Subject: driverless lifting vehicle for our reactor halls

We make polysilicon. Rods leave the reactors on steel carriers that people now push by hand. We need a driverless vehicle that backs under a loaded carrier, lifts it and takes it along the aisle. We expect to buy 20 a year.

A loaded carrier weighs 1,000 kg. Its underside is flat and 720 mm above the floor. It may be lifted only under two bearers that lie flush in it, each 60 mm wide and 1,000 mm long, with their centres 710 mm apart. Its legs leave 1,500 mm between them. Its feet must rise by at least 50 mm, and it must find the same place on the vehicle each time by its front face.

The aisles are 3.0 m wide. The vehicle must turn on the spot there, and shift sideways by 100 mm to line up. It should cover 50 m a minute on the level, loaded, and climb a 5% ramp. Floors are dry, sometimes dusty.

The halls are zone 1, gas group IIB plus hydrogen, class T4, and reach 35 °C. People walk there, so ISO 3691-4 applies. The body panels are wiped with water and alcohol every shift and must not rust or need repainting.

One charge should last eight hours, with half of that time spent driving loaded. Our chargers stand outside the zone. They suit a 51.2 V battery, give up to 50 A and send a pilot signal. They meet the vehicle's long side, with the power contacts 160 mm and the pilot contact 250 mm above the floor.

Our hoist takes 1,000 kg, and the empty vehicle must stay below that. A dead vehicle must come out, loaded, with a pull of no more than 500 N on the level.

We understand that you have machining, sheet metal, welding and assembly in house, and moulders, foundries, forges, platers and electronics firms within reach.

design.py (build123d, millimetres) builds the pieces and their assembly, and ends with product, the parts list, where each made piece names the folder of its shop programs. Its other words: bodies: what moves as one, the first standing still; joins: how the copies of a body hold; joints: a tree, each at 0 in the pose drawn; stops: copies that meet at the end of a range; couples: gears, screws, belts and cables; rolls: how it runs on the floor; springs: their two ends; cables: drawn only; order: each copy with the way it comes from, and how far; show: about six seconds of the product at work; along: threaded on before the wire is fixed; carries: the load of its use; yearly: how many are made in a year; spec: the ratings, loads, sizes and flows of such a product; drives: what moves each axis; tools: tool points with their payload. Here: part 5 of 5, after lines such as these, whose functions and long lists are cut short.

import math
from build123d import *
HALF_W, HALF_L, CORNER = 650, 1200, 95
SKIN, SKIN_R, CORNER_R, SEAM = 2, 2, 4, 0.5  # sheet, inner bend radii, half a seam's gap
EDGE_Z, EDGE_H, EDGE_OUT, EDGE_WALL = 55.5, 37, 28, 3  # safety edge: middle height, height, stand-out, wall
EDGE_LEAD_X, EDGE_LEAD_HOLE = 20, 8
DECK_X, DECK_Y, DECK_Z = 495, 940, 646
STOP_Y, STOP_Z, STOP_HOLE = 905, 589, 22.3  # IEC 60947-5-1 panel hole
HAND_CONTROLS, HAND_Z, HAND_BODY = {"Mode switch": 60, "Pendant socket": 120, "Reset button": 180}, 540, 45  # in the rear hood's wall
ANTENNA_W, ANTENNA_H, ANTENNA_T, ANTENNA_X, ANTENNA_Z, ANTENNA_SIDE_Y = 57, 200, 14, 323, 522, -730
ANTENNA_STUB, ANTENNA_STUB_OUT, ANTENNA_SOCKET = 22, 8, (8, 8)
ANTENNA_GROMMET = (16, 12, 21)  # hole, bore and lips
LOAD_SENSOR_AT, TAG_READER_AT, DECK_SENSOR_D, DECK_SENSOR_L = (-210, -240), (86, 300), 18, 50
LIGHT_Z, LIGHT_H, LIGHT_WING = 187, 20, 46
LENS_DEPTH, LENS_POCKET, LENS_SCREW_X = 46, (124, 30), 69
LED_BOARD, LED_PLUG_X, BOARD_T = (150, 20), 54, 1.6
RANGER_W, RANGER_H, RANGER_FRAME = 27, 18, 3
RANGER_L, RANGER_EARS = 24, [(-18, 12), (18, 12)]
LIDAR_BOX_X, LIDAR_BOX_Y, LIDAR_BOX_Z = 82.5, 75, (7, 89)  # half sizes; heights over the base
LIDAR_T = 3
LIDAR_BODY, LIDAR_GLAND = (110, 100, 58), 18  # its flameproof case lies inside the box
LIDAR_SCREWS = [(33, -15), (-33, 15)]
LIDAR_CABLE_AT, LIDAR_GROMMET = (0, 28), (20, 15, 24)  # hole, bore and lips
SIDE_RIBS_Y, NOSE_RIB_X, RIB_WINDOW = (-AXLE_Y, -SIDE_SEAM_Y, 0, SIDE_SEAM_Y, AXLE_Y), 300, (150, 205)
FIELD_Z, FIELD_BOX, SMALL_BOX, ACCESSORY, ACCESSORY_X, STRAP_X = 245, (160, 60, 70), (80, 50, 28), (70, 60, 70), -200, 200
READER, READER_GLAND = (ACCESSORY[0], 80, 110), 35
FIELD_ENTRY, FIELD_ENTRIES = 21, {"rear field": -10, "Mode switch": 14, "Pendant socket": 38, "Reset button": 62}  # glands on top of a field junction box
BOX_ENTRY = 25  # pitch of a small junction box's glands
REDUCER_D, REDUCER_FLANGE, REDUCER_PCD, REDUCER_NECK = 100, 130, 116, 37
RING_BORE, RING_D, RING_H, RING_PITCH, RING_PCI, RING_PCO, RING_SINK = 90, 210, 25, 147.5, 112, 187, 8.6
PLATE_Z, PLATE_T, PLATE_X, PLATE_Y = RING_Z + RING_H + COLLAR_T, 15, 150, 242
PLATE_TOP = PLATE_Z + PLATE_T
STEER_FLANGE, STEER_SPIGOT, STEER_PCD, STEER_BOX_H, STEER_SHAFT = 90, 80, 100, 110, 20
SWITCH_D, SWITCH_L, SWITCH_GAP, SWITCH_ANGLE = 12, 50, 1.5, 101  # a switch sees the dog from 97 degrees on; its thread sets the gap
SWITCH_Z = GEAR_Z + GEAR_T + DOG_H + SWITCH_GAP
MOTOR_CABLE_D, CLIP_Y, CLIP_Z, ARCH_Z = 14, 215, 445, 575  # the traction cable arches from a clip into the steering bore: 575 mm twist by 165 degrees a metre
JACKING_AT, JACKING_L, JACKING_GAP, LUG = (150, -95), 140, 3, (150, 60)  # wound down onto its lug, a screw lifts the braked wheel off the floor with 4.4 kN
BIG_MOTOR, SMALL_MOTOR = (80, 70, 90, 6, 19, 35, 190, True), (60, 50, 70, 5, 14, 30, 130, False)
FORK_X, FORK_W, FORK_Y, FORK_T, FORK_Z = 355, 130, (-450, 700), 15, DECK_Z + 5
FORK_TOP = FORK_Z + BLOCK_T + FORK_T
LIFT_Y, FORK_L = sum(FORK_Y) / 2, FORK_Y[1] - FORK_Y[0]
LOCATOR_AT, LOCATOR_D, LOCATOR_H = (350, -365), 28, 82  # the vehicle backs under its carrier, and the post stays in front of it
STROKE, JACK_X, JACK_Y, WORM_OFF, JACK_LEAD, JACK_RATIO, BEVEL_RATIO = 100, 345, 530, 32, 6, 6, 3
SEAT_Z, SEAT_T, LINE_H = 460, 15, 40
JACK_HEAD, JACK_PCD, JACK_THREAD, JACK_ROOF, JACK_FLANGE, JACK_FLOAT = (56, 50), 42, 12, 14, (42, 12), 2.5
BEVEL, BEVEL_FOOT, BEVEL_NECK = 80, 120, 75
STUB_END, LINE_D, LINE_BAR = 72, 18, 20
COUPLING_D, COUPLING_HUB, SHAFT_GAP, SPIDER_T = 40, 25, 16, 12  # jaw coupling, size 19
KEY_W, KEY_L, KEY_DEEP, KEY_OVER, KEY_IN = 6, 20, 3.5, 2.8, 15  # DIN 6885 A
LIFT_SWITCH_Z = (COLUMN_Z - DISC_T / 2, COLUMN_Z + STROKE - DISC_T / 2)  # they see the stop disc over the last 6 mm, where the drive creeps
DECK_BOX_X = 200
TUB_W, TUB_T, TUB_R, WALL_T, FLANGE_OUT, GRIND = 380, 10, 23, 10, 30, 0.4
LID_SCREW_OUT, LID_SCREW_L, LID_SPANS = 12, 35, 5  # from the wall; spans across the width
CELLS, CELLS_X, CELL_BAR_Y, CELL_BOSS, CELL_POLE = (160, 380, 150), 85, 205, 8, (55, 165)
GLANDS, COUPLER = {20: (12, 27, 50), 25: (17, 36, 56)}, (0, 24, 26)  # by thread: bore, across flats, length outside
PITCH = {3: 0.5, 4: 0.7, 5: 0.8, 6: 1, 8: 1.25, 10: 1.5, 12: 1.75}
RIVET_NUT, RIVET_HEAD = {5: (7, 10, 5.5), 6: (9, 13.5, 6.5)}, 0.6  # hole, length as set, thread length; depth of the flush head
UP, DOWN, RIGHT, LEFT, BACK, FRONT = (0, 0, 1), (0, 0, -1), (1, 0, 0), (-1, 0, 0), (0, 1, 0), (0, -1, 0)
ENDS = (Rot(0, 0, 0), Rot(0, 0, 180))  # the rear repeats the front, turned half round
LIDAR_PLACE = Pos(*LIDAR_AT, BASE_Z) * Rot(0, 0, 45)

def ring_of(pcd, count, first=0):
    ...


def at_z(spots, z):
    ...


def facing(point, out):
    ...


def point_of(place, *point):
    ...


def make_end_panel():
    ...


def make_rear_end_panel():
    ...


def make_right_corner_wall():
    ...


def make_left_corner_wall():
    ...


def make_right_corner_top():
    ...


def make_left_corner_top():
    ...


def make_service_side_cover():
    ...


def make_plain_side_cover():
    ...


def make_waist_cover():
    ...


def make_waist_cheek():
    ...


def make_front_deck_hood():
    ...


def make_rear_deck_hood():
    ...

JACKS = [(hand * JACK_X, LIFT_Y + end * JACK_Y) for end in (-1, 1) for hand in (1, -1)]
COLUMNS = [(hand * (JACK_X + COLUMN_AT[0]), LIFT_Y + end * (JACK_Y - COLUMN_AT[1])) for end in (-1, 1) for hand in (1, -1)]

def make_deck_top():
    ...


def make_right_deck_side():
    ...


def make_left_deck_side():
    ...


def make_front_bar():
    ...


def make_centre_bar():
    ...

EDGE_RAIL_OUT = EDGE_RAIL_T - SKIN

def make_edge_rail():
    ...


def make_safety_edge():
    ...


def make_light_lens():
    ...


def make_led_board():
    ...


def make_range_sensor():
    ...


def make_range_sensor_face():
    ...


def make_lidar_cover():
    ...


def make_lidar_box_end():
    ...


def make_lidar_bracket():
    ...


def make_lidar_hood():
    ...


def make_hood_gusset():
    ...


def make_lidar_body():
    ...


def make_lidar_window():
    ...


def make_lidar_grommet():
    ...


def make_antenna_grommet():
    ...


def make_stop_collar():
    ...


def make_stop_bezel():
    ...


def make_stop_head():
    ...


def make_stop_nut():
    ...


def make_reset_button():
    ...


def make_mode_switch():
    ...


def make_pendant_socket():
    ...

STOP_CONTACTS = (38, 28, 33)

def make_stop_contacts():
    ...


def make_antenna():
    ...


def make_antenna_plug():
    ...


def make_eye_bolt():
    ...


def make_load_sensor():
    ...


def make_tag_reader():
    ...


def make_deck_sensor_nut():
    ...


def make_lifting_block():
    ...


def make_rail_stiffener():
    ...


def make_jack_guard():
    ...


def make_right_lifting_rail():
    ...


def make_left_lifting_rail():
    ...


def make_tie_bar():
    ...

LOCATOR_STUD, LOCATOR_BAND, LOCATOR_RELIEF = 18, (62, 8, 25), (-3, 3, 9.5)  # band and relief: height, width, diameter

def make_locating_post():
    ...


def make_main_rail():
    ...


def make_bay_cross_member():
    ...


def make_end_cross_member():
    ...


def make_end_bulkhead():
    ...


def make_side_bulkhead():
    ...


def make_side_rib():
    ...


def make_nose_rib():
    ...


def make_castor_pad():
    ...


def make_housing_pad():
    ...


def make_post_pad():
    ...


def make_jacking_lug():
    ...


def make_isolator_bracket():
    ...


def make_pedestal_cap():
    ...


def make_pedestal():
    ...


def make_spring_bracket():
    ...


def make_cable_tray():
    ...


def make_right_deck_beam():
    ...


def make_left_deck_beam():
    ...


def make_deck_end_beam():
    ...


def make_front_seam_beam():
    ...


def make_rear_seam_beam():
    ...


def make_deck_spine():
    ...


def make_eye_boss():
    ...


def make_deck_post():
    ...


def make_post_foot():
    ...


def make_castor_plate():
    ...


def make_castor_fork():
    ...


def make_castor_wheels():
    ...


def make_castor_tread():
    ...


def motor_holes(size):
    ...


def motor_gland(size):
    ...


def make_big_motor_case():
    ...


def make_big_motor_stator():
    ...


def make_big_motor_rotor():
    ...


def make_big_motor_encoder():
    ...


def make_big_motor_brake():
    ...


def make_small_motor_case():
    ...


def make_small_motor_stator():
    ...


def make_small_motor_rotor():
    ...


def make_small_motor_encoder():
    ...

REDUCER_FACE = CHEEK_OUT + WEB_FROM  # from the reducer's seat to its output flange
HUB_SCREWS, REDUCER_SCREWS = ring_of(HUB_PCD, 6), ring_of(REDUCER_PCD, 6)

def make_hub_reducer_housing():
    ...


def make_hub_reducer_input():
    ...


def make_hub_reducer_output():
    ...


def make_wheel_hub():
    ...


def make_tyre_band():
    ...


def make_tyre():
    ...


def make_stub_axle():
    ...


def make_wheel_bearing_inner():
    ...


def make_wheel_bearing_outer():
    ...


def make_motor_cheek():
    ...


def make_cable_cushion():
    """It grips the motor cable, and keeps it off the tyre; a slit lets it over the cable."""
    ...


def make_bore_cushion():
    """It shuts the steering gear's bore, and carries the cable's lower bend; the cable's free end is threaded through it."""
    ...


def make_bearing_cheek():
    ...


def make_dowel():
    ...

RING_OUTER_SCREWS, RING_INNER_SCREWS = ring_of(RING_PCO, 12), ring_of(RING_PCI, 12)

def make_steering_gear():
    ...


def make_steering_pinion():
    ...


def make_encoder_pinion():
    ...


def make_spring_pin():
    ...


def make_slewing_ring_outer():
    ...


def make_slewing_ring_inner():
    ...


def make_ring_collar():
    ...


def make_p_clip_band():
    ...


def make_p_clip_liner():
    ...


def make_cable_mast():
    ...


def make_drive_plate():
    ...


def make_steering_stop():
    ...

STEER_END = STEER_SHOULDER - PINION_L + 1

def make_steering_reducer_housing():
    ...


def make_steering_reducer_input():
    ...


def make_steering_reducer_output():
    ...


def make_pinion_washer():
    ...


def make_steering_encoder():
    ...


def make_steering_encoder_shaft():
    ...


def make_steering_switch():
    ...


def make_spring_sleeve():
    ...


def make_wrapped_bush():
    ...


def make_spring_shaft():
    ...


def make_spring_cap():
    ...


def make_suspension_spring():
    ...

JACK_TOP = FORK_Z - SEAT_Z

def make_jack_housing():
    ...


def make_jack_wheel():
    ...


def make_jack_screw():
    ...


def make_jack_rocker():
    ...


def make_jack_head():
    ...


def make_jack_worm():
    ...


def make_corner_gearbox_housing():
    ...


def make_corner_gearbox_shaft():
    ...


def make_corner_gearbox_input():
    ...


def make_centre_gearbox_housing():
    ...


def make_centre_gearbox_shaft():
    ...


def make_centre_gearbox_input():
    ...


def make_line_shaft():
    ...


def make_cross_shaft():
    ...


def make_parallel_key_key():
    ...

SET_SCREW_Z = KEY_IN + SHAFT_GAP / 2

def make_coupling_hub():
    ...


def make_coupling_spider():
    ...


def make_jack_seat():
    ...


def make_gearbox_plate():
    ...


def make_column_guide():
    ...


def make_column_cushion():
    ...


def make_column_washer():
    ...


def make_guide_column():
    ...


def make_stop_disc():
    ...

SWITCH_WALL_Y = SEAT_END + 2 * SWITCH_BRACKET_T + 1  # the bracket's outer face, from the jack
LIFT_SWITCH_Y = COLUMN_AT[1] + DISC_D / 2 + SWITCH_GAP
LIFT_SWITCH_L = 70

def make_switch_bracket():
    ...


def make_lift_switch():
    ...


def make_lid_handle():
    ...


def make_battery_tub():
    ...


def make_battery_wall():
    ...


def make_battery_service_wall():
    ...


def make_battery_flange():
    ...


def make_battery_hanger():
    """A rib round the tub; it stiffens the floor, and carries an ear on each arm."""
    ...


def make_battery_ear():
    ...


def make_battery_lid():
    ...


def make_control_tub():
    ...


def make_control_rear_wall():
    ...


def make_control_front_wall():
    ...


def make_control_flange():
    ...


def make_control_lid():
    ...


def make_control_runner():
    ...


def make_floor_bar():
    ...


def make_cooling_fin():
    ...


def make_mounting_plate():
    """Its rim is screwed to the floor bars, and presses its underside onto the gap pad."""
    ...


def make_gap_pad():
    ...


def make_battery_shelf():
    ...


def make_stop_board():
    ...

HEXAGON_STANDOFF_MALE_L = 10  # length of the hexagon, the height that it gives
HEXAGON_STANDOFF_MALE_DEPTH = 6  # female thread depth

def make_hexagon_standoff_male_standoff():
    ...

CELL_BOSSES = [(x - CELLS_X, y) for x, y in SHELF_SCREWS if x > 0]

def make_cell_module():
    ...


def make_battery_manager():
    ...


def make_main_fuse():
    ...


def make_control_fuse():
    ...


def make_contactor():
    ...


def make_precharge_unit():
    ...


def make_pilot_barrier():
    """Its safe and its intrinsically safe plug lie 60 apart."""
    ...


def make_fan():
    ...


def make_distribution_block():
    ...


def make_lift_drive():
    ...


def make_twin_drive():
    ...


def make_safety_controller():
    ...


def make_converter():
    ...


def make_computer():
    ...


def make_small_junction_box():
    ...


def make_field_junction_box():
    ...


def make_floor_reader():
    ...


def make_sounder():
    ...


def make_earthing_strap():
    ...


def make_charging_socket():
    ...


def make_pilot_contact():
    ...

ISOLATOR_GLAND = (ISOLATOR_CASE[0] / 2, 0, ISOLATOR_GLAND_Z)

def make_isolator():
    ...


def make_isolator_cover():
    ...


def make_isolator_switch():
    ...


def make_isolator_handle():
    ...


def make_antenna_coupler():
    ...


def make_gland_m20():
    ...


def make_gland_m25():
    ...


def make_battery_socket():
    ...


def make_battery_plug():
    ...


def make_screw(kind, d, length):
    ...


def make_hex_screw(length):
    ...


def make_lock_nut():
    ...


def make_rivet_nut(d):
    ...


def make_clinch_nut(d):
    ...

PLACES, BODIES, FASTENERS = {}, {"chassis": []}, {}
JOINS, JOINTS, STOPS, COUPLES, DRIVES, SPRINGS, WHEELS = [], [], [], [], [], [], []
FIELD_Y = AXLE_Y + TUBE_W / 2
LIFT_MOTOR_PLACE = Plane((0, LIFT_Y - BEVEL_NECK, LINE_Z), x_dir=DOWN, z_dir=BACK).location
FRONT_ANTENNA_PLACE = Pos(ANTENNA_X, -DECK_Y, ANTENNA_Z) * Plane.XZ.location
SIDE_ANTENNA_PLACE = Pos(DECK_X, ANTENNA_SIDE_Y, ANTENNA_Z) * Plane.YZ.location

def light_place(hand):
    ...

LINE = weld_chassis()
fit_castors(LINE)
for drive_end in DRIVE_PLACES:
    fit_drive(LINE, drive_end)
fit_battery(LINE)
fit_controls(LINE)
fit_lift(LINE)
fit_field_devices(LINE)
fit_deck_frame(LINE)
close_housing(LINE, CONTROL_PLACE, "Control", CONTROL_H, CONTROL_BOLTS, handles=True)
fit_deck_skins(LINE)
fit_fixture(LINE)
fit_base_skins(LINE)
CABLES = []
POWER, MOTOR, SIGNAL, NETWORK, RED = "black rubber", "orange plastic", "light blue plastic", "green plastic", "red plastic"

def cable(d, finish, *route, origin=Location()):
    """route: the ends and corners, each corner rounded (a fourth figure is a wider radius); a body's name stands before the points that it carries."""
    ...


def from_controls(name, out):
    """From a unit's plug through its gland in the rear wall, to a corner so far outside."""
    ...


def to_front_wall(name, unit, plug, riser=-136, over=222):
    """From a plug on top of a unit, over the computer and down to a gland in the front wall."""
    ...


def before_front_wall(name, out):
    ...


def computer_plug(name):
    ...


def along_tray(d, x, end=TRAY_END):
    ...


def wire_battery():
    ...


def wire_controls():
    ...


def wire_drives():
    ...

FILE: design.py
def wire_lift_and_deck():
    gland, z, front = point_of(LIFT_MOTOR_PLACE, *motor_gland(BIG_MOTOR)), SEAT_Z - SEAT_T - SMALL_BOX[2] / 2, LIFT_Y - SMALL_BOX[1] / 2
    cable(MOTOR_CABLE_D, MOTOR, *from_controls("lift", 95), *along_tray(14, -210, 10), (gland[0], 10, gland[2]), gland)
    cable(9, SIGNAL, *from_controls("deck", 115), *along_tray(9, -52, -130), (-52, -70, 405), (0, -30, 410), (DECK_BOX_X, 0, z), (DECK_BOX_X, front, z))
    x, y = COLUMNS[0][0], JACKS[0][1] + LIFT_SWITCH_Y + LIFT_SWITCH_L
    entry = DECK_BOX_X + BOX_ENTRY
    cable(4, SIGNAL, (x, y, LIFT_SWITCH_Z[0]), (x, y + 25, LIFT_SWITCH_Z[0]), (x - 10, y + 60, 400), (entry, 40, z), (entry, front, z))
    entry = DECK_BOX_X - BOX_ENTRY
    cable(4, SIGNAL, (x, y, LIFT_SWITCH_Z[1]), (x, y + 25, LIFT_SWITCH_Z[1]), (entry, -20, z + 20), (entry, 40, z), (entry, front, z))
    back, under = LIFT_Y + SMALL_BOX[1] / 2, DECK_Z - DECK_SENSOR_L  # both deck sensors' leads stay below the lift's shafts
    entry, lane = DECK_BOX_X - BOX_ENTRY, along_tray(4, -240, 130)[1]
    cable(4, SIGNAL, (*LOAD_SENSOR_AT, under), (*LOAD_SENSOR_AT, 480), (lane[0], -200, lane[2]), lane, (-200, 170, 395), (-40, 180, 395), (entry, back + 45, z), (entry, back, z))
    entry = DECK_BOX_X + BOX_ENTRY
    cable(4, SIGNAL, (*TAG_READER_AT, under), (*TAG_READER_AT, z), (entry, back + 70, z), (entry, back, z))


def wire_field():
    face, top, way = -FIELD_Y - FIELD_BOX[1], FIELD_Z + FIELD_BOX[2] / 2, -FIELD_Y - RIB_WINDOW[0]
    for turn in ENDS:
        for hand in (1, -1):
            light = light_place(hand)
            for d, x, plug in ((5, 40, (LED_PLUG_X, LENS_DEPTH + BOARD_T, -5)), (4, 60, (0, RANGER_L, (LIGHT_H + RANGER_H) / 2))):  # lamp and range sensor
                corner, y = point_of(light, plug[0], 88, plug[2]), way + plug[2] / 3
                cable(d, SIGNAL, (hand * x, face, 222), (hand * x, y, 222), (hand * 400, y, corner[2]), corner, point_of(light, *plug), origin=turn)
            x = DECK_X - 30
            cable(5, SIGNAL, (hand * x, -STOP_Y, STOP_Z - STOP_CONTACTS[1] / 2), (hand * x, -STOP_Y, 345), (hand * 410, -915, 345),
                  (hand * 370, -990, 330), (hand * 35, -990, 330), (hand * 35, -990, top), origin=turn)
        cable(5, SIGNAL, (EDGE_LEAD_X, face, 222), (EDGE_LEAD_X, face - 40, 222), (EDGE_LEAD_X, -1150, EDGE_Z), (EDGE_LEAD_X, -HALF_L - EDGE_RAIL_OUT, EDGE_Z), origin=turn)
    cable(4, SIGNAL, (-FIELD_BOX[0] / 2, face + 15, 265), (ACCESSORY_X + ACCESSORY[0] / 2, face + 15, 265), origin=ENDS[1])  # sounder
    entry_y = FIELD_Y + FIELD_ENTRY
    for piece, x in HAND_CONTROLS.items():
        entry, y = (FIELD_ENTRIES[piece], entry_y), DECK_Y - HAND_BODY
        cable(8 if "socket" in piece else 5, SIGNAL, (x, y, HAND_Z), (x, y - 30, HAND_Z), (x, y - 30, 335), (*entry, 335), (*entry, top))
    x, y, z = point_of(LIDAR_PLACE, *LIDAR_CABLE_AT, LIDAR_BOX_Z[1] - LIDAR_T - LIDAR_BODY[2] - LIDAR_GLAND)
    lidar, lead = [(x, y, 242), (x, y, z)], before_front_wall("front lidar", 160)
    cable(8, NETWORK, *to_front_wall("front lidar", "Safety controller", (84, -30)), lead, (*lead[:2], 242), (-20, y, 242), *lidar)
    cable(8, NETWORK, *from_controls("rear lidar", 85), *along_tray(8, -71), (20, 400, 370), (20, 1016, 370), (20, 1016, 242), *[point_of(ENDS[1], *p) for p in [(60, y, 242), *lidar]])
    x, _, z = before_front_wall("reader", 0)
    cable(7, NETWORK, *to_front_wall("reader", "Computer", computer_plug("reader")), *[(x, -FIELD_Y - READER_GLAND, at) for at in (z, FIELD_Z + READER[2] / 2)])
    x, _, z = before_front_wall("front field", 0)
    cable(11, SIGNAL, *to_front_wall("front field", "Safety controller", (110, -31), -110, 210), (x, -entry_y, z), (x, -entry_y, top))
    x = FIELD_ENTRIES["rear field"]
    cable(11, SIGNAL, *from_controls("rear field", 115), *along_tray(11, -81), (x, 400, 370), (x, entry_y, 370), (x, entry_y, top))
    for name, place, via in (("front antenna", FRONT_ANTENNA_PLACE, []), ("side antenna", SIDE_ANTENNA_PLACE, [(400, -930), (400, ANTENNA_SIDE_Y)])):
        cable(6, POWER, *to_front_wall(name, "Computer", computer_plug(name)), before_front_wall(name, -WALL_T))
        plug, start = point_of(place, 0, -ANTENNA_H / 2 - ANTENNA_STUB, ANTENNA_STUB_OUT), before_front_wall(name, COUPLER[2])
        cable(6, POWER, start, *at_z([(start[0], via[0][1] if via else plug[1]), *via, plug[:2]], start[2]), plug)


wire_battery()
wire_controls()
wire_drives()
wire_lift_and_deck()
wire_field()


def copies(name, piece):
    return [place * piece for place in PLACES[name]]


if __name__ == "__main__":
    assembly = Compound(children=[
        *copies("Main rail", make_main_rail()),  # Main rail
        *copies("Bay cross member", make_bay_cross_member()),  # Bay cross member
        *copies("End cross member", make_end_cross_member()),  # End cross member
        *copies("Spring bracket", make_spring_bracket()),  # Spring bracket
        *copies("Housing pad", make_housing_pad()),  # Housing pad
        *copies("Isolator bracket", make_isolator_bracket()),  # Isolator bracket
        *copies("Castor pad", make_castor_pad()),  # Castor pad
        *copies("Jacking lug", make_jacking_lug()),  # Jacking lug

        *copies("Post pad", make_post_pad()),  # Post pad
        *copies("Pedestal", make_pedestal()),  # Pedestal
        *copies("Pedestal cap", make_pedestal_cap()),  # Pedestal cap
        *copies("Side rib", make_side_rib()),  # Side rib
        *copies("Side bulkhead", make_side_bulkhead()),  # Side bulkhead
        *copies("Nose rib", make_nose_rib()),  # Nose rib
        *copies("End bulkhead", make_end_bulkhead()),  # End bulkhead
        *copies("Rivet nut M6", make_rivet_nut(6)),  # Rivet nut M6
        *copies("Castor plate", make_castor_plate()),  # Castor plate
        *copies("Castor fork", make_castor_fork()),  # Castor fork
        *copies("Castor wheels", make_castor_wheels()),  # Castor wheels
        *copies("Castor tread", make_castor_tread()),  # Castor tread
        *copies("Wheel hub", make_wheel_hub()),  # Wheel hub
        *copies("Tyre band", make_tyre_band()),  # Tyre band
        *copies("Tyre", make_tyre()),  # Tyre
        *copies("Motor cheek", make_motor_cheek()),  # Motor cheek
        *copies("Cable cushion", make_cable_cushion()),  # Cable cushion
        *copies("Dowel", make_dowel()),  # Dowel
        *copies("Steering gear", make_steering_gear()),  # Steering gear
        *copies("Bore cushion", make_bore_cushion()),  # Bore cushion
        *copies("Hub reducer housing", make_hub_reducer_housing()),  # Hub reducer housing
        *copies("Hub reducer input", make_hub_reducer_input()),  # Hub reducer input
        *copies("Hub reducer output", make_hub_reducer_output()),  # Hub reducer output
        *copies("Stub axle", make_stub_axle()),  # Stub axle
        *copies("Wheel bearing inner ring", make_wheel_bearing_inner()),  # Wheel bearing inner ring
        *copies("Wheel bearing outer ring", make_wheel_bearing_outer()),  # Wheel bearing outer ring
        *copies("Bearing cheek", make_bearing_cheek()),  # Bearing cheek
        *copies("Slewing ring outer", make_slewing_ring_outer()),  # Slewing ring outer
        *copies("Slewing ring inner", make_slewing_ring_inner()),  # Slewing ring inner
        *copies("Servo motor case", make_big_motor_case()),  # Servo motor case
        *copies("Servo motor stator", make_big_motor_stator()),  # Servo motor stator
        *copies("Servo motor encoder", make_big_motor_encoder()),  # Servo motor encoder
        *copies("Servo motor brake", make_big_motor_brake()),  # Servo motor brake
        *copies("Servo motor rotor", make_big_motor_rotor()),  # Servo motor rotor
        *copies("Drive plate", make_drive_plate()),  # Drive plate
        *copies("Spring sleeve", make_spring_sleeve()),  # Spring sleeve
        *copies("Spring bush", make_wrapped_bush()),  # Spring bush
        *copies("Cable mast", make_cable_mast()),  # Cable mast
        *copies("P-clip band", make_p_clip_band()),  # P-clip band
        *copies("P-clip liner", make_p_clip_liner()),  # P-clip liner
        *copies("Jacking screw", make_hex_screw(JACKING_L)),  # Jacking screw
        *copies("Lock nut", make_lock_nut()),  # Lock nut
        *copies("Steering stop", make_steering_stop()),  # Steering stop
        *copies("Steering switch", make_steering_switch()),  # Steering switch
        *copies("Small junction box", make_small_junction_box()),  # Small junction box
        *copies("Steering reducer housing", make_steering_reducer_housing()),  # Steering reducer housing
        *copies("Steering reducer input", make_steering_reducer_input()),  # Steering reducer input
        *copies("Steering reducer output", make_steering_reducer_output()),  # Steering reducer output
        *copies("Steering pinion", make_steering_pinion()),  # Steering pinion
        *copies("Pinion washer", make_pinion_washer()),  # Pinion washer
        *copies("Steering motor case", make_small_motor_case()),  # Steering motor case
        *copies("Steering motor stator", make_small_motor_stator()),  # Steering motor stator
        *copies("Steering motor encoder", make_small_motor_encoder()),  # Steering motor encoder
        *copies("Steering motor rotor", make_small_motor_rotor()),  # Steering motor rotor
        *copies("Steering encoder", make_steering_encoder()),  # Steering encoder
        *copies("Steering encoder shaft", make_steering_encoder_shaft()),  # Steering encoder shaft
        *copies("Encoder pinion", make_encoder_pinion()),  # Encoder pinion
        *copies("Spring pin", make_spring_pin()),  # Spring pin
        *copies("Ring collar", make_ring_collar()),  # Ring collar
        *copies("Spring shaft", make_spring_shaft()),  # Spring shaft
        *copies("Suspension spring", make_suspension_spring()),  # Suspension spring
        *copies("Spring cap", make_spring_cap()),  # Spring cap
        *copies("Shaft screw", make_hex_screw(30)),  # Shaft screw
        *copies("Battery tub", make_battery_tub()),  # Battery tub
        *copies("Floor bar", make_floor_bar()),  # Floor bar
        *copies("Battery wall", make_battery_wall()),  # Battery wall
        *copies("Battery service wall", make_battery_service_wall()),  # Battery service wall
        *copies("Battery flange", make_battery_flange()),  # Battery flange
        *copies("Battery hanger", make_battery_hanger()),  # Battery hanger
        *copies("Battery ear", make_battery_ear()),  # Battery ear
        *copies("Cell module", make_cell_module()),  # Cell module
        *copies("Battery shelf", make_battery_shelf()),  # Battery shelf
        *copies("Battery manager", make_battery_manager()),  # Battery manager
        *copies("Main fuse", make_main_fuse()),  # Main fuse
        *copies("Control fuse", make_control_fuse()),  # Control fuse
        *copies("Contactor", make_contactor()),  # Contactor
        *copies("Charging contactor", make_contactor()),  # Charging contactor
        *copies("Precharge unit", make_precharge_unit()),  # Precharge unit
        *copies("Pilot barrier", make_pilot_barrier()),  # Pilot barrier
        *copies("Battery socket", make_battery_socket()),  # Battery socket
        *copies("Battery plug", make_battery_plug()),  # Battery plug
        *copies("Battery lid", make_battery_lid()),  # Battery lid
        *copies("Lid screw", make_hex_screw(LID_SCREW_L)),  # Lid screw
        *copies("Cable tray", make_cable_tray()),  # Cable tray
        *copies("Control tub", make_control_tub()),  # Control tub
        *copies("Control front wall", make_control_front_wall()),  # Control front wall
        *copies("Control rear wall", make_control_rear_wall()),  # Control rear wall
        *copies("Control flange", make_control_flange()),  # Control flange
        *copies("Control runner", make_control_runner()),  # Control runner
        *copies("Cooling fin", make_cooling_fin()),  # Cooling fin
        *copies("Gap pad", make_gap_pad()),  # Gap pad
        *copies("Mounting plate", make_mounting_plate()),  # Mounting plate
        *copies("Standoff", make_hexagon_standoff_male_standoff()),  # Standoff
        *copies("Stop board", make_stop_board()),  # Stop board
        *copies("Distribution block", make_distribution_block()),  # Distribution block
        *copies("Lift drive", make_lift_drive()),  # Lift drive
        *copies("Twin drive", make_twin_drive()),  # Twin drive
        *copies("Safety controller", make_safety_controller()),  # Safety controller
        *copies("Converter", make_converter()),  # Converter
        *copies("Computer", make_computer()),  # Computer
        *copies("Fan", make_fan()),  # Fan
        *copies("Gland M20", make_gland_m20()),  # Gland M20
        *copies("Antenna coupler", make_antenna_coupler()),  # Antenna coupler
        *copies("Gland M25", make_gland_m25()),  # Gland M25
        *copies("Control lid", make_control_lid()),  # Control lid
        *copies("Lid handle", make_lid_handle()),  # Lid handle
        *copies("Gearbox plate", make_gearbox_plate()),  # Gearbox plate
        *copies("Centre gearbox housing", make_centre_gearbox_housing()),  # Centre gearbox housing
        *copies("Centre gearbox shaft", make_centre_gearbox_shaft()),  # Centre gearbox shaft
        *copies("Centre gearbox input", make_centre_gearbox_input()),  # Centre gearbox input
        *copies("Cross shaft", make_cross_shaft()),  # Cross shaft
        *copies("Key", make_parallel_key_key()),  # Key
        *copies("Coupling hub", make_coupling_hub()),  # Coupling hub
        *copies("Coupling spider", make_coupling_spider()),  # Coupling spider
        *copies("Corner gearbox housing", make_corner_gearbox_housing()),  # Corner gearbox housing
        *copies("Corner gearbox shaft", make_corner_gearbox_shaft()),  # Corner gearbox shaft
        *copies("Corner gearbox input", make_corner_gearbox_input()),  # Corner gearbox input
        *copies("Left corner gearbox housing", make_corner_gearbox_housing()),  # Left corner gearbox housing
        *copies("Left corner gearbox shaft", make_corner_gearbox_shaft()),  # Left corner gearbox shaft
        *copies("Left corner gearbox input", make_corner_gearbox_input()),  # Left corner gearbox input
        *copies("Line shaft", make_line_shaft()),  # Line shaft
        *copies("Jack seat", make_jack_seat()),  # Jack seat
        *copies("Jack housing", make_jack_housing()),  # Jack housing
        *copies("Jack wheel", make_jack_wheel()),  # Jack wheel
        *copies("Jack screw", make_jack_screw()),  # Jack screw
        *copies("Jack rocker", make_jack_rocker()),  # Jack rocker
        *copies("Jack head", make_jack_head()),  # Jack head
        *copies("Jack worm", make_jack_worm()),  # Jack worm
        *copies("Column guide", make_column_guide()),  # Column guide
        *copies("Column bush", make_wrapped_bush()),  # Column bush
        *copies("Guide column", make_guide_column()),  # Guide column
        *copies("Stop disc", make_stop_disc()),  # Stop disc
        *copies("Switch bracket", make_switch_bracket()),  # Switch bracket
        *copies("Lift switch", make_lift_switch()),  # Lift switch
        *copies("Field junction box", make_field_junction_box()),  # Field junction box
        *copies("Floor reader", make_floor_reader()),  # Floor reader
        *copies("Earthing strap", make_earthing_strap()),  # Earthing strap
        *copies("Sounder", make_sounder()),  # Sounder
        *copies("Isolator", make_isolator()),  # Isolator
        *copies("Isolator cover", make_isolator_cover()),  # Isolator cover
        *copies("Isolator switch", make_isolator_switch()),  # Isolator switch
        *copies("Isolator handle", make_isolator_handle()),  # Isolator handle
        *copies("Pilot contact", make_pilot_contact()),  # Pilot contact
        *copies("Charging socket", make_charging_socket()),  # Charging socket
        *copies("Deck spine", make_deck_spine()),  # Deck spine
        *copies("Front seam beam", make_front_seam_beam()),  # Front seam beam
        *copies("Rear seam beam", make_rear_seam_beam()),  # Rear seam beam
        *copies("Eye boss", make_eye_boss()),  # Eye boss
        *copies("Right deck beam", make_right_deck_beam()),  # Right deck beam
        *copies("Left deck beam", make_left_deck_beam()),  # Left deck beam
        *copies("Deck end beam", make_deck_end_beam()),  # Deck end beam
        *copies("Deck post", make_deck_post()),  # Deck post
        *copies("Post foot", make_post_foot()),  # Post foot
        *copies("Rivet nut M5", make_rivet_nut(5)),  # Rivet nut M5
        *copies("Right deck side", make_right_deck_side()),  # Right deck side
        *copies("Stop button collar", make_stop_collar()),  # Stop button collar
        *copies("Stop button bezel", make_stop_bezel()),  # Stop button bezel
        *copies("Stop button head", make_stop_head()),  # Stop button head
        *copies("Stop button nut", make_stop_nut()),  # Stop button nut
        *copies("Stop button contacts", make_stop_contacts()),  # Stop button contacts
        *copies("Antenna grommet", make_antenna_grommet()),  # Antenna grommet
        *copies("Antenna", make_antenna()),  # Antenna
        *copies("Antenna plug", make_antenna_plug()),  # Antenna plug
        *copies("Left deck side", make_left_deck_side()),  # Left deck side
        *copies("Deck top", make_deck_top()),  # Deck top
        *copies("Centre bar", make_centre_bar()),  # Centre bar
        *copies("Load sensor", make_load_sensor()),  # Load sensor
        *copies("Deck sensor nut", make_deck_sensor_nut()),  # Deck sensor nut
        *copies("Tag reader", make_tag_reader()),  # Tag reader
        *copies("Front deck hood", make_front_deck_hood()),  # Front deck hood
        *copies("Front bar", make_front_bar()),  # Front bar
        *copies("Rear deck hood", make_rear_deck_hood()),  # Rear deck hood
        *copies("Mode switch", make_mode_switch()),  # Mode switch
        *copies("Pendant socket", make_pendant_socket()),  # Pendant socket
        *copies("Reset button", make_reset_button()),  # Reset button
        *copies("Panel nut", make_stop_nut()),  # Panel nut
        *copies("Eye bolt", make_eye_bolt()),  # Eye bolt
        *copies("Tie bar", make_tie_bar()),  # Tie bar
        *copies("Right lifting rail", make_right_lifting_rail()),  # Right lifting rail
        *copies("Lifting block", make_lifting_block()),  # Lifting block
        *copies("Rail stiffener", make_rail_stiffener()),  # Rail stiffener
        *copies("Jack guard", make_jack_guard()),  # Jack guard
        *copies("Left lifting rail", make_left_lifting_rail()),  # Left lifting rail
        *copies("Column cushion", make_column_cushion()),  # Column cushion
        *copies("Column washer", make_column_washer()),  # Column washer
        *copies("Locating post", make_locating_post()),  # Locating post
        *copies("Edge rail", make_edge_rail()),  # Edge rail
        *copies("Safety edge", make_safety_edge()),  # Safety edge
        *copies("End panel", make_end_panel()),  # End panel
        *copies("Service side cover", make_service_side_cover()),  # Service side cover
        *copies("Right corner wall", make_right_corner_wall()),  # Right corner wall
        *copies("Right corner top", make_right_corner_top()),  # Right corner top
        *copies("Lidar grommet", make_lidar_grommet()),  # Lidar grommet
        *copies("Light lens", make_light_lens()),  # Light lens
        *copies("LED board", make_led_board()),  # LED board
        *copies("Range sensor", make_range_sensor()),  # Range sensor
        *copies("Range sensor face", make_range_sensor_face()),  # Range sensor face
        *copies("Left corner wall", make_left_corner_wall()),  # Left corner wall
        *copies("Left corner top", make_left_corner_top()),  # Left corner top
        *copies("Waist cover", make_waist_cover()),  # Waist cover
        *copies("Waist cheek", make_waist_cheek()),  # Waist cheek
        *copies("Lidar cover", make_lidar_cover()),  # Lidar cover
        *copies("Lidar box end", make_lidar_box_end()),  # Lidar box end
        *copies("Lidar hood", make_lidar_hood()),  # Lidar hood
        *copies("Hood gusset", make_hood_gusset()),  # Hood gusset
        *copies("Lidar body", make_lidar_body()),  # Lidar body
        *copies("Lidar window", make_lidar_window()),  # Lidar window
        *copies("Lidar bracket", make_lidar_bracket()),  # Lidar bracket
        *copies("Plain side cover", make_plain_side_cover()),  # Plain side cover
        *copies("Rear end panel", make_rear_end_panel()),  # Rear end panel
        *copies("Button screw M4x6", make_screw("ISO7380", 4, 6)),  # Button screw M4x6
        *copies("Button screw M4x8", make_screw("ISO7380", 4, 8)),  # Button screw M4x8
        *copies("Button screw M4x10", make_screw("ISO7380", 4, 10)),  # Button screw M4x10
        *copies("Button screw M4x12", make_screw("ISO7380", 4, 12)),  # Button screw M4x12
        *copies("Button screw M5x8", make_screw("ISO7380", 5, 8)),  # Button screw M5x8
        *copies("Button screw M5x12", make_screw("ISO7380", 5, 12)),  # Button screw M5x12
        *copies("Button screw M6x16", make_screw("ISO7380", 6, 16)),  # Button screw M6x16
        *copies("Button screw M8x25", make_screw("ISO7380", 8, 25)),  # Button screw M8x25
        *copies("Cap screw M3x6", make_screw("ISO4762", 3, 6)),  # Cap screw M3x6
        *copies("Cap screw M3x10", make_screw("ISO4762", 3, 10)),  # Cap screw M3x10
        *copies("Cap screw M4x12", make_screw("ISO4762", 4, 12)),  # Cap screw M4x12
        *copies("Cap screw M5x8", make_screw("ISO4762", 5, 8)),  # Cap screw M5x8
        *copies("Cap screw M5x20", make_screw("ISO4762", 5, 20)),  # Cap screw M5x20
        *copies("Cap screw M6x16", make_screw("ISO4762", 6, 16)),  # Cap screw M6x16
        *copies("Cap screw M6x20", make_screw("ISO4762", 6, 20)),  # Cap screw M6x20
        *copies("Cap screw M6x25", make_screw("ISO4762", 6, 25)),  # Cap screw M6x25
        *copies("Cap screw M8x20", make_screw("ISO4762", 8, 20)),  # Cap screw M8x20
        *copies("Cap screw M8x25", make_screw("ISO4762", 8, 25)),  # Cap screw M8x25
        *copies("Cap screw M8x30", make_screw("ISO4762", 8, 30)),  # Cap screw M8x30
        *copies("Cap screw M8x40", make_screw("ISO4762", 8, 40)),  # Cap screw M8x40
        *copies("Cap screw M10x20", make_screw("ISO4762", 10, 20)),  # Cap screw M10x20
        *copies("Cap screw M10x25", make_screw("ISO4762", 10, 25)),  # Cap screw M10x25
        *copies("Cap screw M10x30", make_screw("ISO4762", 10, 30)),  # Cap screw M10x30
        *copies("Cap screw M10x35", make_screw("ISO4762", 10, 35)),  # Cap screw M10x35
        *copies("Cap screw M12x25", make_screw("ISO4762", 12, 25)),  # Cap screw M12x25
        *copies("Clinch nut M4", make_clinch_nut(4)),  # Clinch nut M4
        *copies("Clinch nut M5", make_clinch_nut(5)),  # Clinch nut M5
        *copies("Countersunk screw M4x10", make_screw("ISO10642", 4, 10)),  # Countersunk screw M4x10
        *copies("Set screw M5x8", make_screw("ISO4026", 5, 8)),  # Set screw M5x8
    ])


def made(material, finish, *names):
    return {name: {"folder": name.lower().replace(" ", "_"), "material": material, "finish": finish} for name in names}


def bought(unit, material, parts):
    """parts: name -> (finish, grams) or (finish, grams, threads)"""
    return {name: {"bought": unit, "material": material, "finish": finish, "grams": grams, **({"threads": threads[0]} if threads else {})} for name, (finish, grams, *threads) in parts.items()}


def threads(d, points, out, depth, pitch=None, male=False):
    return [{"male": male, "d": d, "pitch": pitch or PITCH[d], "from": p, "to": [a - depth * b for a, b in zip(p, out)]} for p in points]


def motor_threads(size, point, out):
    return threads(size[3], [point_of(facing(point, out), *spot) for spot in motor_holes(size)], out, 14)


def electrical(units):
    return {name: {"bought": unit, "material": "pa6" if "plastic" in finish else "aluminium", "finish": finish, "grams": grams} for name, (unit, finish, grams) in units.items()}


STEEL, PLATE, BRUSHED, PAINT = "structural steel S355", "mild steel S235", "brushed stainless steel", "dark grey paint"
JACK = "worm gearbox screw jack 10 kN, 6:1, lead screw Tr30 x 6, stroke 105, keyed against turning, with floating head (2.5 each way), ball and thrust bearings, cover tube and one shaft end, left or right"
P_CLIP = "P-clip 14 mm, band 12 wide, rubber-lined steel, M5"
COUPLING = "jaw coupling size 19, 40 x 66, 17 N m, bores 18 H7 with keyway, 98 Shore A spider"
ISOLATOR = "load-break switch 80 V DC 125 A in a flameproof case 200 x 140, Ex db IIB + H2, lockable rotary handle, entry M25 x 1.5"
TYRE = "press-on tyre 200 x 75 x 160, antistatic polyurethane 93 Shore A, 900 kg"
PIECES = {
    **made("stainless steel 304", BRUSHED, "End panel", "Rear end panel", "Right corner wall", "Left corner wall", "Right corner top", "Left corner top", "Service side cover", "Plain side cover", "Waist cover", "Waist cheek",
           "Front deck hood", "Rear deck hood", "Deck top", "Right deck side", "Left deck side", "Lidar cover", "Lidar box end", "Lidar bracket", "Lidar hood", "Hood gusset", "Cable tray", "Cable mast", "Switch bracket"),
    **made(STEEL, PAINT, "Main rail", "Bay cross member", "End cross member", "End bulkhead", "Side bulkhead", "Side rib", "Nose rib", "Castor pad", "Housing pad", "Post pad", "Pedestal", "Pedestal cap", "Spring bracket", "Jacking lug", "Isolator bracket",
           "Right deck beam", "Left deck beam", "Deck end beam", "Front seam beam", "Rear seam beam", "Deck spine", "Eye boss", "Deck post", "Post foot"),
    **made(STEEL, "zinc steel", "Motor cheek", "Bearing cheek", "Drive plate", "Jack seat", "Gearbox plate", "Stop disc", "Pinion washer", "Spring cap", "Column washer"),
    **made(STEEL, "black paint", "Right lifting rail", "Left lifting rail", "Tie bar", "Lifting block", "Rail stiffener", "Jack guard"),
    **made(STEEL, "light grey paint", "Battery tub", "Battery wall", "Battery service wall", "Battery flange", "Battery lid", "Battery hanger", "Battery ear",
           "Control tub", "Control front wall", "Control rear wall", "Control flange", "Control lid", "Control runner", "Floor bar", "Cooling fin"),
    **made(PLATE, "zinc steel", "Battery shelf"),
    **made(PLATE, "light grey paint", "Lid handle"),
    **made("steel C45", "blackened steel", "Wheel hub", "Stub axle", "Ring collar", "Steering stop", "Spring sleeve", "Column guide", "Line shaft", "Cross shaft", "Locating post"),
    **made("alloy steel 42CrMo4", "blackened steel", "Steering gear", "Steering pinion", "Spring shaft", "Guide column"),
    **made("acetal (POM)", "black plastic", "Front bar", "Centre bar", "Encoder pinion"),
    **made("spring steel", "blue paint", "Suspension spring"),
    **made("aluminium 6061-T6", "aluminium", "Edge rail", "Mounting plate"),
    **made("rubber NBR", "black rubber", "Cable cushion", "Bore cushion"),
    **made("acrylic", "#5a8cff plastic", "Light lens"),
    **made("FR4", "green", "LED board", "Stop board"),
    **bought("heavy twin-wheel swivel castor 125 mm, antistatic polyurethane, 800 kg", "steel", {
        "Castor plate": ("zinc steel", 1700), "Castor fork": ("zinc steel", 2500), "Castor wheels": ("grey paint", 2700), "Castor tread": ("#b5522d rubber", 160)}),
    **bought("flameproof servo motor 48 V 1 kW 3000 rpm, 80 mm flange, 4 N m brake 24 V, safety encoder, potted cable entry", "steel", {
        "Servo motor case": ("black paint", 2100), "Servo motor stator": ("copper", 1700), "Servo motor rotor": ("steel", 1000), "Servo motor brake": ("zinc steel", 650), "Servo motor encoder": ("black plastic", 60)}),
    **bought("flameproof servo motor 48 V 400 W 3000 rpm, 60 mm flange, encoder, potted cable entry", "steel", {
        "Steering motor case": ("black paint", 1000), "Steering motor stator": ("copper", 600), "Steering motor rotor": ("steel", 450), "Steering motor encoder": ("black plastic", 60)}),
    **bought("planetary wheel hub reducer 30:1, 130 N m, sealed, with keyed hollow input", "steel", {
        "Hub reducer housing": ("aluminium", 3000, motor_threads(BIG_MOTOR, (0, 0, -REDUCER_NECK), DOWN)), "Hub reducer input": ("steel", 280),
        "Hub reducer output": ("steel", 2500, threads(8, at_z(HUB_SCREWS, REDUCER_FACE), UP, 16))}),
    **bought("planetary reducer 40:1, size 90, 110 N m, output bearings for 4 kN, extended keyed shaft 20, keyed hollow input", "steel", {
        "Steering reducer housing": ("aluminium", 1800, motor_threads(SMALL_MOTOR, (0, 0, STEER_BOX_H), UP)), "Steering reducer input": ("steel", 180),
        "Steering reducer output": ("steel", 1000, threads(6, [(0, 0, STEER_END)], DOWN, 17))}),
    **bought(TYRE, "steel", {"Tyre band": ("steel", 1500)}),
    **bought(TYRE, "polyurethane", {"Tyre": ("#b5522d rubber", 780)}),
    **bought("bolted crossed roller bearing 90 x 210 x 25, static 76.8 kN", "bearing steel", {
        "Slewing ring outer": ("ground steel", 3041), "Slewing ring inner": ("ground steel", 1859, threads(8, at_z(RING_INNER_SCREWS, RING_H), UP, RING_H))}),
    **bought("absolute safety encoder 58 mm, multiturn, two channels, PL d, CANopen Safety, cross-drilled shaft, 24 V, Ex ia", "aluminium", {"Steering encoder": ("blue paint", 300), "Steering encoder shaft": ("steel", 70)}),
    **bought(JACK, "cast iron", {"Jack housing": ("blue paint", 3200)}),
    **bought(JACK, "phosphor bronze", {"Jack wheel": ("bronze", 440)}),
    **bought(JACK, "steel", {"Jack worm": ("steel", 330), "Jack screw": ("steel", 1480), "Jack rocker": ("ground steel", 70), "Jack head": ("steel", 480, threads(6, at_z(ring_of(JACK_PCD, 4, 45), JACK_TOP), UP, JACK_THREAD))}),
    **bought("bevel gearbox 1:1, size 80, 40 N m, bevel wheel to the left as seen from the input", "steel", {
        "Corner gearbox housing": ("blue paint", 2500), "Corner gearbox shaft": ("steel", 420), "Corner gearbox input": ("steel", 240)}),
    **bought("bevel gearbox 1:1, size 80, 40 N m, bevel wheel to the right as seen from the input", "steel", {
        "Left corner gearbox housing": ("blue paint", 2500), "Left corner gearbox shaft": ("steel", 420), "Left corner gearbox input": ("steel", 240)}),
    **bought("bevel gearbox 3:1, size 80, 30 N m, with 80 mm motor flange and keyed hollow input", "steel", {
        "Centre gearbox housing": ("blue paint", 3500, motor_threads(BIG_MOTOR, (-BEVEL_NECK, 0, LINE_H), LEFT)), "Centre gearbox shaft": ("steel", 560), "Centre gearbox input": ("steel", 200)}),
    **bought(COUPLING, "aluminium", {"Coupling hub": ("aluminium", 75, threads(5, [(COUPLING_D / 2, 0, SET_SCREW_Z)], RIGHT, (COUPLING_D - LINE_D) / 2 - KEY_OVER))}),
    **bought(COUPLING, "polyurethane", {"Coupling spider": ("red plastic", 9)}),
    **{f"Rivet nut M{d}": {"bought": f"blind rivet nut M{d}, small countersunk head, grip {grip}, stainless A2", "material": "stainless steel", "finish": "stainless steel", "grams": grams,
                           "threads": threads(d, [(0, 0, RIVET_NUT[d][2] - RIVET_NUT[d][1])], UP, RIVET_NUT[d][2])} for d, grip, grams in ((5, "0.5 to 3", 1.6), (6, "3 to 5.5", 3.6))},
    **bought("wrapped composite bush 25 x 28 x 25", "mild steel strip with sintered bronze and PTFE lining", {"Spring bush": ("tin-plated steel", 23.4), "Column bush": ("tin-plated steel", 23.4)}),
    **bought("rubber washer 18 x 32 x 4, polyurethane 80 Shore A", "rubber", {"Column cushion": ("black rubber", 2.7)}),
    **bought("thermal gap pad 310 x 240 x 3, ultra-soft silicone for 10 to 50% squeeze, 3 W/mK, self-adhesive", "silicone", {"Gap pad": ("grey rubber", 600)}),
    **bought(P_CLIP, "zinc steel", {"P-clip band": ("zinc steel", 6.3)}),
    "P-clip liner": {"bought": P_CLIP, "material": "rubber", "finish": "black rubber", "grams": 1.5, "flexible": True},
    **bought("parallel key DIN6885 A 6 x 6 x 20, steel C45", "steel C45", {"Key": ("bright steel", 5.29)}),
    **bought("male-female hexagon standoff M3 x 10 + 6, 5.5 across flats, brass", "brass", {
        "Standoff": ("brass", 2.23, threads(3, [(0, 0, -0.75)], UP, 5.25, male=True) + threads(3, [(0, 0, HEXAGON_STANDOFF_MALE_L)], UP, HEXAGON_STANDOFF_MALE_DEPTH))}),
    **bought("high-tensile eye bolt M12, grade 8, sizes of DIN580, 1600 kg upright, 400 kg across, bright plated", "steel", {"Eye bolt": ("nickel-plated", 163, threads(12, [(0, 0, 0)], UP, 20.5, male=True))}),
    **bought("inductive proximity switch M12 x 1, 50 long, 4 mm range, NAMUR, with locknut", "stainless steel", {"Steering switch": ("stainless steel", 30, threads(SWITCH_D, [(0, 0, 0)], DOWN, PLATE_TOP - SWITCH_Z, 1, True))}),
    **bought("inductive proximity switch M12 x 1, 70 long, 4 mm range, NAMUR, with locknut", "stainless steel", {"Lift switch": ("stainless steel", 40, threads(SWITCH_D, [(0, 0, 0)], DOWN, SWITCH_WALL_Y - LIFT_SWITCH_Y, 1, True))}),
    **bought("compound barrier gland M20 x 1.5, Ex db IIC, for cable of 6 to 12", "brass", {"Gland M20": ("nickel-plated", 170, threads(20, [(0, 0, 0)], UP, WALL_T, 1.5, True))}),
    **bought("compound barrier gland M25 x 1.5, Ex db IIC, for cable of 12 to 17", "brass", {"Gland M25": ("nickel-plated", 300, threads(25, [(0, 0, 0)], UP, WALL_T, 1.5, True))}),
    **bought("flameproof antenna coupler M20 x 1.5, Ex db [Ex ia], 2.4 and 5 GHz", "brass", {"Antenna coupler": ("nickel-plated", 120, threads(20, [(0, 0, 0)], UP, WALL_T, 1.5, True))}),
    **bought("flameproof connector M25 x 1.5, Ex d, keyed plug with coupling nut, potted insert of 3 poles 80 A or 12 poles 5 A", "brass", {
        "Battery socket": ("nickel-plated", 130, threads(25, [(0, 0, 0)], UP, WALL_T, 1.5, True)), "Battery plug": ("nickel-plated", 180)}),
    **bought(ISOLATOR, "aluminium", {"Isolator": ("light grey paint", 2100, threads(25, [ISOLATOR_GLAND], RIGHT, WALL_T, 1.5)), "Isolator cover": ("yellow paint", 1200)}),
    **bought(ISOLATOR, "pa6", {"Isolator switch": ("grey plastic", 450), "Isolator handle": ("red plastic", 90)}),
    **bought("lithium iron phosphate module, 8 cells, 25.6 V 100 Ah, with thermistors and balancing leads", "aluminium", {
        "Cell module": ("blue plastic", 20000, threads(6, at_z(CELL_BOSSES, CELLS[2] + CELL_BOSS), UP, 14))}),
    **bought("emergency stop button 22 mm, 37 mm head, twist release, 2 NC", "pa6", {
        "Stop button collar": ("yellow plastic", 18, threads(22, [(0, 0, -0.5)], UP, 12.5, 1.5, True)), "Stop button bezel": ("black plastic", 10), "Stop button head": ("red plastic", 9),
        "Stop button nut": ("grey plastic", 4, threads(22, [(0, 0, -SKIN)], UP, 6, 1.5)), "Stop button contacts": ("grey plastic", 28)}),
    **{name: {"bought": unit, "material": "pa6", "finish": finish, "grams": 35, "threads": threads(22, [(0, 0, 0)], UP, HAND_BODY, 1.5, True)} for name, unit, finish in (
        ("Reset button", "push button 22 mm, 1 NO, for Ex ia circuits", "blue plastic"), ("Mode switch", "key switch 22 mm, automatic and manual, two channels, for Ex ia circuits", "black plastic"),
        ("Pendant socket", "keyed panel socket 22 mm, 12 poles, for an Ex ia pendant", "black plastic"))},
    **bought("panel nut M22 x 1.5", "pa6", {"Panel nut": ("grey plastic", 4, threads(22, [(0, 0, -SKIN)], UP, 6, 1.5))}),
    **bought("flameproof safety laser scanner 270 degrees, Ex db op is, PL d, switchable fields (protective 3 m, warning 10 m), two OSSD outputs, Ethernet, 24 V 4 W, potted cable entry", "aluminium", {
        "Lidar body": ("aluminium", 1500, threads(4, at_z(LIDAR_SCREWS, -LIDAR_T), UP, 10)), "Lidar window": ("#1f3a55 plastic", 60)}),
    **bought("ultrasonic safety range sensor 27 x 18, two channels, PL d, 120 degree fan, 2.5 m, 24 V, Ex ia", "pa6", {"Range sensor": ("black plastic", 20), "Range sensor face": ("grey plastic", 1)}),
    **bought("panel antenna 2.4 and 5 GHz, 200 x 57", "ABS", {"Antenna": ("black plastic", 130), "Antenna plug": ("nickel-plated", 12)}),
    **bought("photoelectric load sensor M18, 24 V, Ex ia", "pa6", {"Load sensor": ("black plastic", 45, threads(DECK_SENSOR_D, [(0, 0, 0)], UP, DECK_SENSOR_L, 1, True))}),
    **bought("RFID read head M18, 24 V, Ex ia", "stainless steel", {"Tag reader": ("polished stainless steel", 150, threads(DECK_SENSOR_D, [(0, 0, 0)], UP, DECK_SENSOR_L, 1, True))}),
    **bought("panel nut M18 x 1", "brass", {"Deck sensor nut": ("nickel-plated", 8, threads(DECK_SENSOR_D, [(0, 0, 4)], UP, 4, 1))}),
    **bought("pressure-sensitive safety edge 37 x 28, switching within 5 mm, self-adhesive, four-wire, cut to length", "rubber EPDM", {"Safety edge": ("#2b2c30 rubber", 2300)}),
    **bought("conductive rubber earthing strap 30 x 4, with metal eye", "rubber", {"Earthing strap": ("black rubber", 40)}),
    **electrical({
        "Battery manager": ("battery management unit 16 cells, 150 A, with charge and discharge switches, self-resetting overcurrent trip, insulation monitor and CAN", "black paint", 600),
        "Main fuse": ("fuse 63 A 80 V DC, slow, in covered holder", "grey plastic", 250),
        "Control fuse": ("fuse 10 A 80 V DC in covered holder", "grey plastic", 40),
        "Contactor": ("DC contactor 80 V 150 A, coil 24 V 6 W, with mirror contact", "black plastic", 430),
        "Charging contactor": ("DC contactor 80 V 150 A, coil 48 V 6 W for 36 to 60 V, with coil suppressor and mirror contact", "black plastic", 430),
        "Precharge unit": ("precharge unit 80 V: 33 ohm 50 W resistor and relay, coil 24 V 1 W", "aluminium", 160),
        "Fan": ("circulating fan 60 x 25 on a foot, 24 V 2 W, 38 m3/h", "black plastic", 80),
        "Distribution block": ("fused distribution block 80 V 125 A, five ways", "grey plastic", 450),
        "Lift drive": ("cold-plate servo drive 48 V, 30 A, 60 A peak, 24 V logic supply, CANopen, safe torque off, safe stop 1 and 2, safe speed", "black paint", 900),
        "Twin drive": ("cold-plate twin-axis servo drive 48 V, 30 + 12 A, 60 + 30 A peak, 24 V logic supply, CANopen, safe torque off, safe stop 1 and 2, safe speed", "black paint", 1100),
        "Safety controller": ("safety controller 24 V, PL e, with OSSD inputs, CANopen Safety, speed and ramp monitor, fused sensor supplies, Ethernet switch and intrinsic safety barriers", "yellow plastic", 1200),
        "Converter": ("isolated DC converter 48 V to 24 V, 240 W, baseplate cooled", "aluminium", 700),
        "Computer": ("fanless industrial computer 24 V 25 W with radio, CAN and fused 24 V on its Ethernet", "aluminium", 1100),
        "Small junction box": ("junction box 80 x 50 x 28, Ex e, with glands", "grey paint", 200),
        "Field junction box": ("junction box 160 x 70 x 60, Ex e, with glands", "grey paint", 750),
        "Floor reader": ("flameproof floor code reader with ring light, Ex db op is, 24 V 5 W, Ethernet, potted cable entry", "black paint", 1200),
        "Sounder": ("sounder 24 V, 95 dB, Ex ia", "red plastic", 300),
        "Pilot barrier": ("isolating switch amplifier [Ex ia Ga] IIC, 10 V 13 mA, supply 20 to 90 V DC, Um 250 V", "green plastic", 130),
        "Pilot contact": ("pilot contact with two pads, for an Ex ia circuit", "blue plastic", 30),
        "Charging socket": ("interlocked charging contact plate, two poles, 60 V 60 A, potted cable entry", "black plastic", 500)}),
    "Wheel bearing inner ring": {"bought": "BEARING 6005"},
    "Wheel bearing outer ring": {"bought": "BEARING 6005"},
    **{name: {"bought": f"rubber grommet for a {hole} mm hole, {hole} x {bore}, 2 mm panel", "material": "rubber", "finish": "black rubber", "grams": grams, "flexible": True}
       for name, (hole, bore, _), grams in (("Lidar grommet", LIDAR_GROMMET, 1.8), ("Antenna grommet", ANTENNA_GROMMET, 1.44))},
    "Dowel": {"bought": "ISO2338 8x20"},
    "Spring pin": {"bought": "slotted spring pin ISO 8752 3 x 24, heavy duty, 6.32 kN", "material": "spring steel", "finish": "oiled spring steel", "grams": 0.8, "flexible": True},
    "Lid screw": {"bought": f"ISO4017 M12x{LID_SCREW_L} 10.9", "finish": "zinc steel"},
    "Shaft screw": {"bought": "ISO4017 M12x30 10.9", "finish": "zinc steel"},
    "Jacking screw": {"bought": f"ISO4017 M12x{JACKING_L}", "finish": "zinc steel"},
    "Lock nut": {"bought": "ISO4032 M12", "finish": "zinc steel"},
    **FASTENERS,
}
PIECES["Locating post"]["threads"] = threads(12, [(0, 0, -3)], UP, LOCATOR_STUD - 3, male=True)

PIECES["Drive plate"]["threads"] = threads(12, [(*JACKING_AT, PLATE_T)], UP, PLATE_T)
PIECES["Right lifting rail"]["threads"] = threads(12, [(LOCATOR_AT[0] - FORK_X, LOCATOR_AT[1] - LIFT_Y, FORK_T)], UP, FORK_T)
PAYLOAD = 1000

product = {
    "name": "Stainless explosion-protected lifting AGV",
    "yearly": 20,
    "pieces": PIECES,
    "bodies": BODIES,
    "joins": JOINS,
    "joints": JOINTS,
    "stops": STOPS,
    "couples": COUPLES,
    "springs": SPRINGS,
    "drives": DRIVES,
    "tools": [{"on": "Right lifting rail-1", "at": [0, LIFT_Y, FORK_TOP], "payload_kg": PAYLOAD}],
    "rolls": {"along": FRONT, "wheels": WHEELS},
    "carries": [{"on": ["Right lifting rail-1", "Left lifting rail-1"], "newtons": PAYLOAD * 9.81}],
    # Traction rail: 51.2 V, 100 Ah; 53 A at rated load, 100 A for two seconds (the lift and the wheels never run together):
    #   cell modules, main fuse (63 A), isolator, two contactors in series, power cable (2 x 10 + 1.5 mm2), distribution block. A cable of several cores is drawn as one
    #   The first contactor closes; the precharge unit fills the drives' 6 mF through 33 ohm (1.6 A at most); after a second 0.7 V are left, since the drives' logic doesn't
    #   draw on the bus. The second contactor closes only when the drives report the bus within 1 V of the battery.
    #   The battery manager lies in the minus lead of both rails: it trips on overcurrent before a fuse can blow, sheds every load at 2.8 V a cell, and watches the insulation.
    # Charging (50 A, outside the hazardous area): plus from behind the isolator through the third contactor, minus through the manager's charge switch.
    #   The manager closes both only on the station's pilot signal, so that both strips are dead on the way, and with the isolator off. It ends the charge at 95%, which leaves room for braking.
    #   The third contactor has a 48 V coil, which the manager feeds from the cells (44.8 to 58.4 V), so that a flat vehicle charges with its control rail dead.
    #   The pilot is an Ex ia circuit (10 V, 13 mA): from its barrier in the battery housing it has a blue lead, a connector and a contact of its own, with every terminal 50 mm or more from those of other circuits.
    # Control rail: 24 V, 10 A from the isolated converter, which is fed ahead of the contactors through the control fuse (10 A) and the power cable's third core:
    #   computer (1 A), safety controller (1 A), stop board (3 A), lidars and floor reader (0.6 A), lights, sensors and sounder (0.6 A), fan (0.1 A),
    #   and the three drives' logic with their motors' encoders (1.5 A), so that speeds, lift position and CAN stay alive while the contactors are open: 7.8 A in all.
    # Traction motors (25 A, 60 A peak) and steering motors (10 A, 30 A peak): one twin drive for each wheel unit; lift motor (25 A, 60 A peak): lift drive.
    #   One orange hybrid cable to each motor carries its phases (4 or 1.5 mm2), its encoder and its brake; the traction cables are robot cable for 180 degrees a metre.
    # Brakes (3 x 24 V 0.5 A), the two contactors' coils (0.25 A each) and the precharge relay: outputs of the stop board, behind its two force-guided relays in series;
    #   Zener clamps drop them in 40 ms. From the safety controller's terminals the brakes go by the drives' signal cables, the coils by the battery's, with CAN and the mirror contacts.
    # Static charge: skins and housings are bonded to the chassis by their screws, on masked pads and nuts; two straps and the tyres lead it to the floor.
    # Protective stop, two channels each: both lidars' OSSD outputs and the four range sensors. A lidar's warning field (3.5 m) first slows the vehicle to 0.3 m/s.
    #   A protective field makes the motors brake with 1600 N, into the battery, on a ramp that the safety controller watches. The contactors stay shut; the brakes close at rest, and so don't wear.
    #   Two seconds after the field is clear the sounder warns, and the vehicle drives on by itself.
    # Emergency stop, two channels each: four stop buttons, both safety edges, a ramp that is missed, or any fault; the safety controller drops both relays, the brakes and safe torque off.
    # Fields: the tyres grip with 1650 N on a dusty floor (friction 0.3), and either kind of stop begins within 0.2 s. Loaded, from 1 m/s, it takes 0.8 m, and 1.6 m down 5%;
    #   with 0.35 m for the sensors' error, foot room and wear, the field is 2.1 m. Up to 0.3 m/s, the limit on ramps and in manual mode, it is 1.2 m (0.5 m down a wet 5%, friction 0.2).
    #   The safety controller picks the fields by the safe wheel speed and the steering angle, which it takes from the safety encoder and checks against the steering motor's, within 2 degrees.
    # A person on the floor lies under the lidars' plane, and is found by the leading range sensors, 206 high: their fans meet ISO 3691-4's lying test piece anywhere across the path,
    #   from 2.5 to 1.1 m ahead. A stop that they alone call for waits for the reset button.
    # Where only the edge protects (under a carrier, sideways, or with the fields overridden by hand) the speed is held to 0.03 m/s. Loaded, down 5%, the vehicle then stops in 10.4 mm:
    #   5 to switch, 4.2 of delay, 1.2 of braking. The lidar boxes stand 11.6 behind the edge's nose, and its chamber gives 18.
    #   The lift moves only while the field all round the vehicle is clear, and creeps over the last 25 mm down, with the sounder on.
    # Reset button, mode switch and pendant socket: rear field junction box and its cable; after an emergency stop nothing restarts until the button is pressed.
    # Lights, range sensors, sounder, buttons and edges: field junction boxes and field cables to the safety controller's barriers.
    # Steering encoder and two limit switches of each wheel unit: its junction box and sensor cable to the safety controller.
    # Two lift switches, load sensor and tag reader: the deck's junction box and cable to the safety controller.
    # Lidars: one cable each (24 V fused at 0.5 A, OSSD, field choice, Ethernet) from the safety controller into their flameproof cases. Floor reader: Ethernet with 24 V,
    #   fused at 0.5 A, from the computer. Two antennas: coaxial leads through their couplers, which make them intrinsically safe, to the computer.
    "cables": CABLES,
    "order": LINE.steps,
    "show": [{"light": True, "seconds": 0.3},
             {"move": {"roll": 600}, "seconds": 1.5},
             {"move": {"lift": STROKE}, "seconds": 1.5},
             {"move": {"front steering": 90, "rear steering": 90}, "seconds": 1},
             {"move": {"front steering": 0, "rear steering": 0}, "seconds": 1},
             {"move": {"roll": 0}, "seconds": 1.5},
             {"move": {"lift": 0}, "seconds": 1.2}],
    "spec": {"size": [2 * (HALF_L + EDGE_OUT), 2 * (HALF_W + EDGE_OUT), FORK_TOP + LOCATOR_H], "grams": 800000, "volts": 51.2},
}
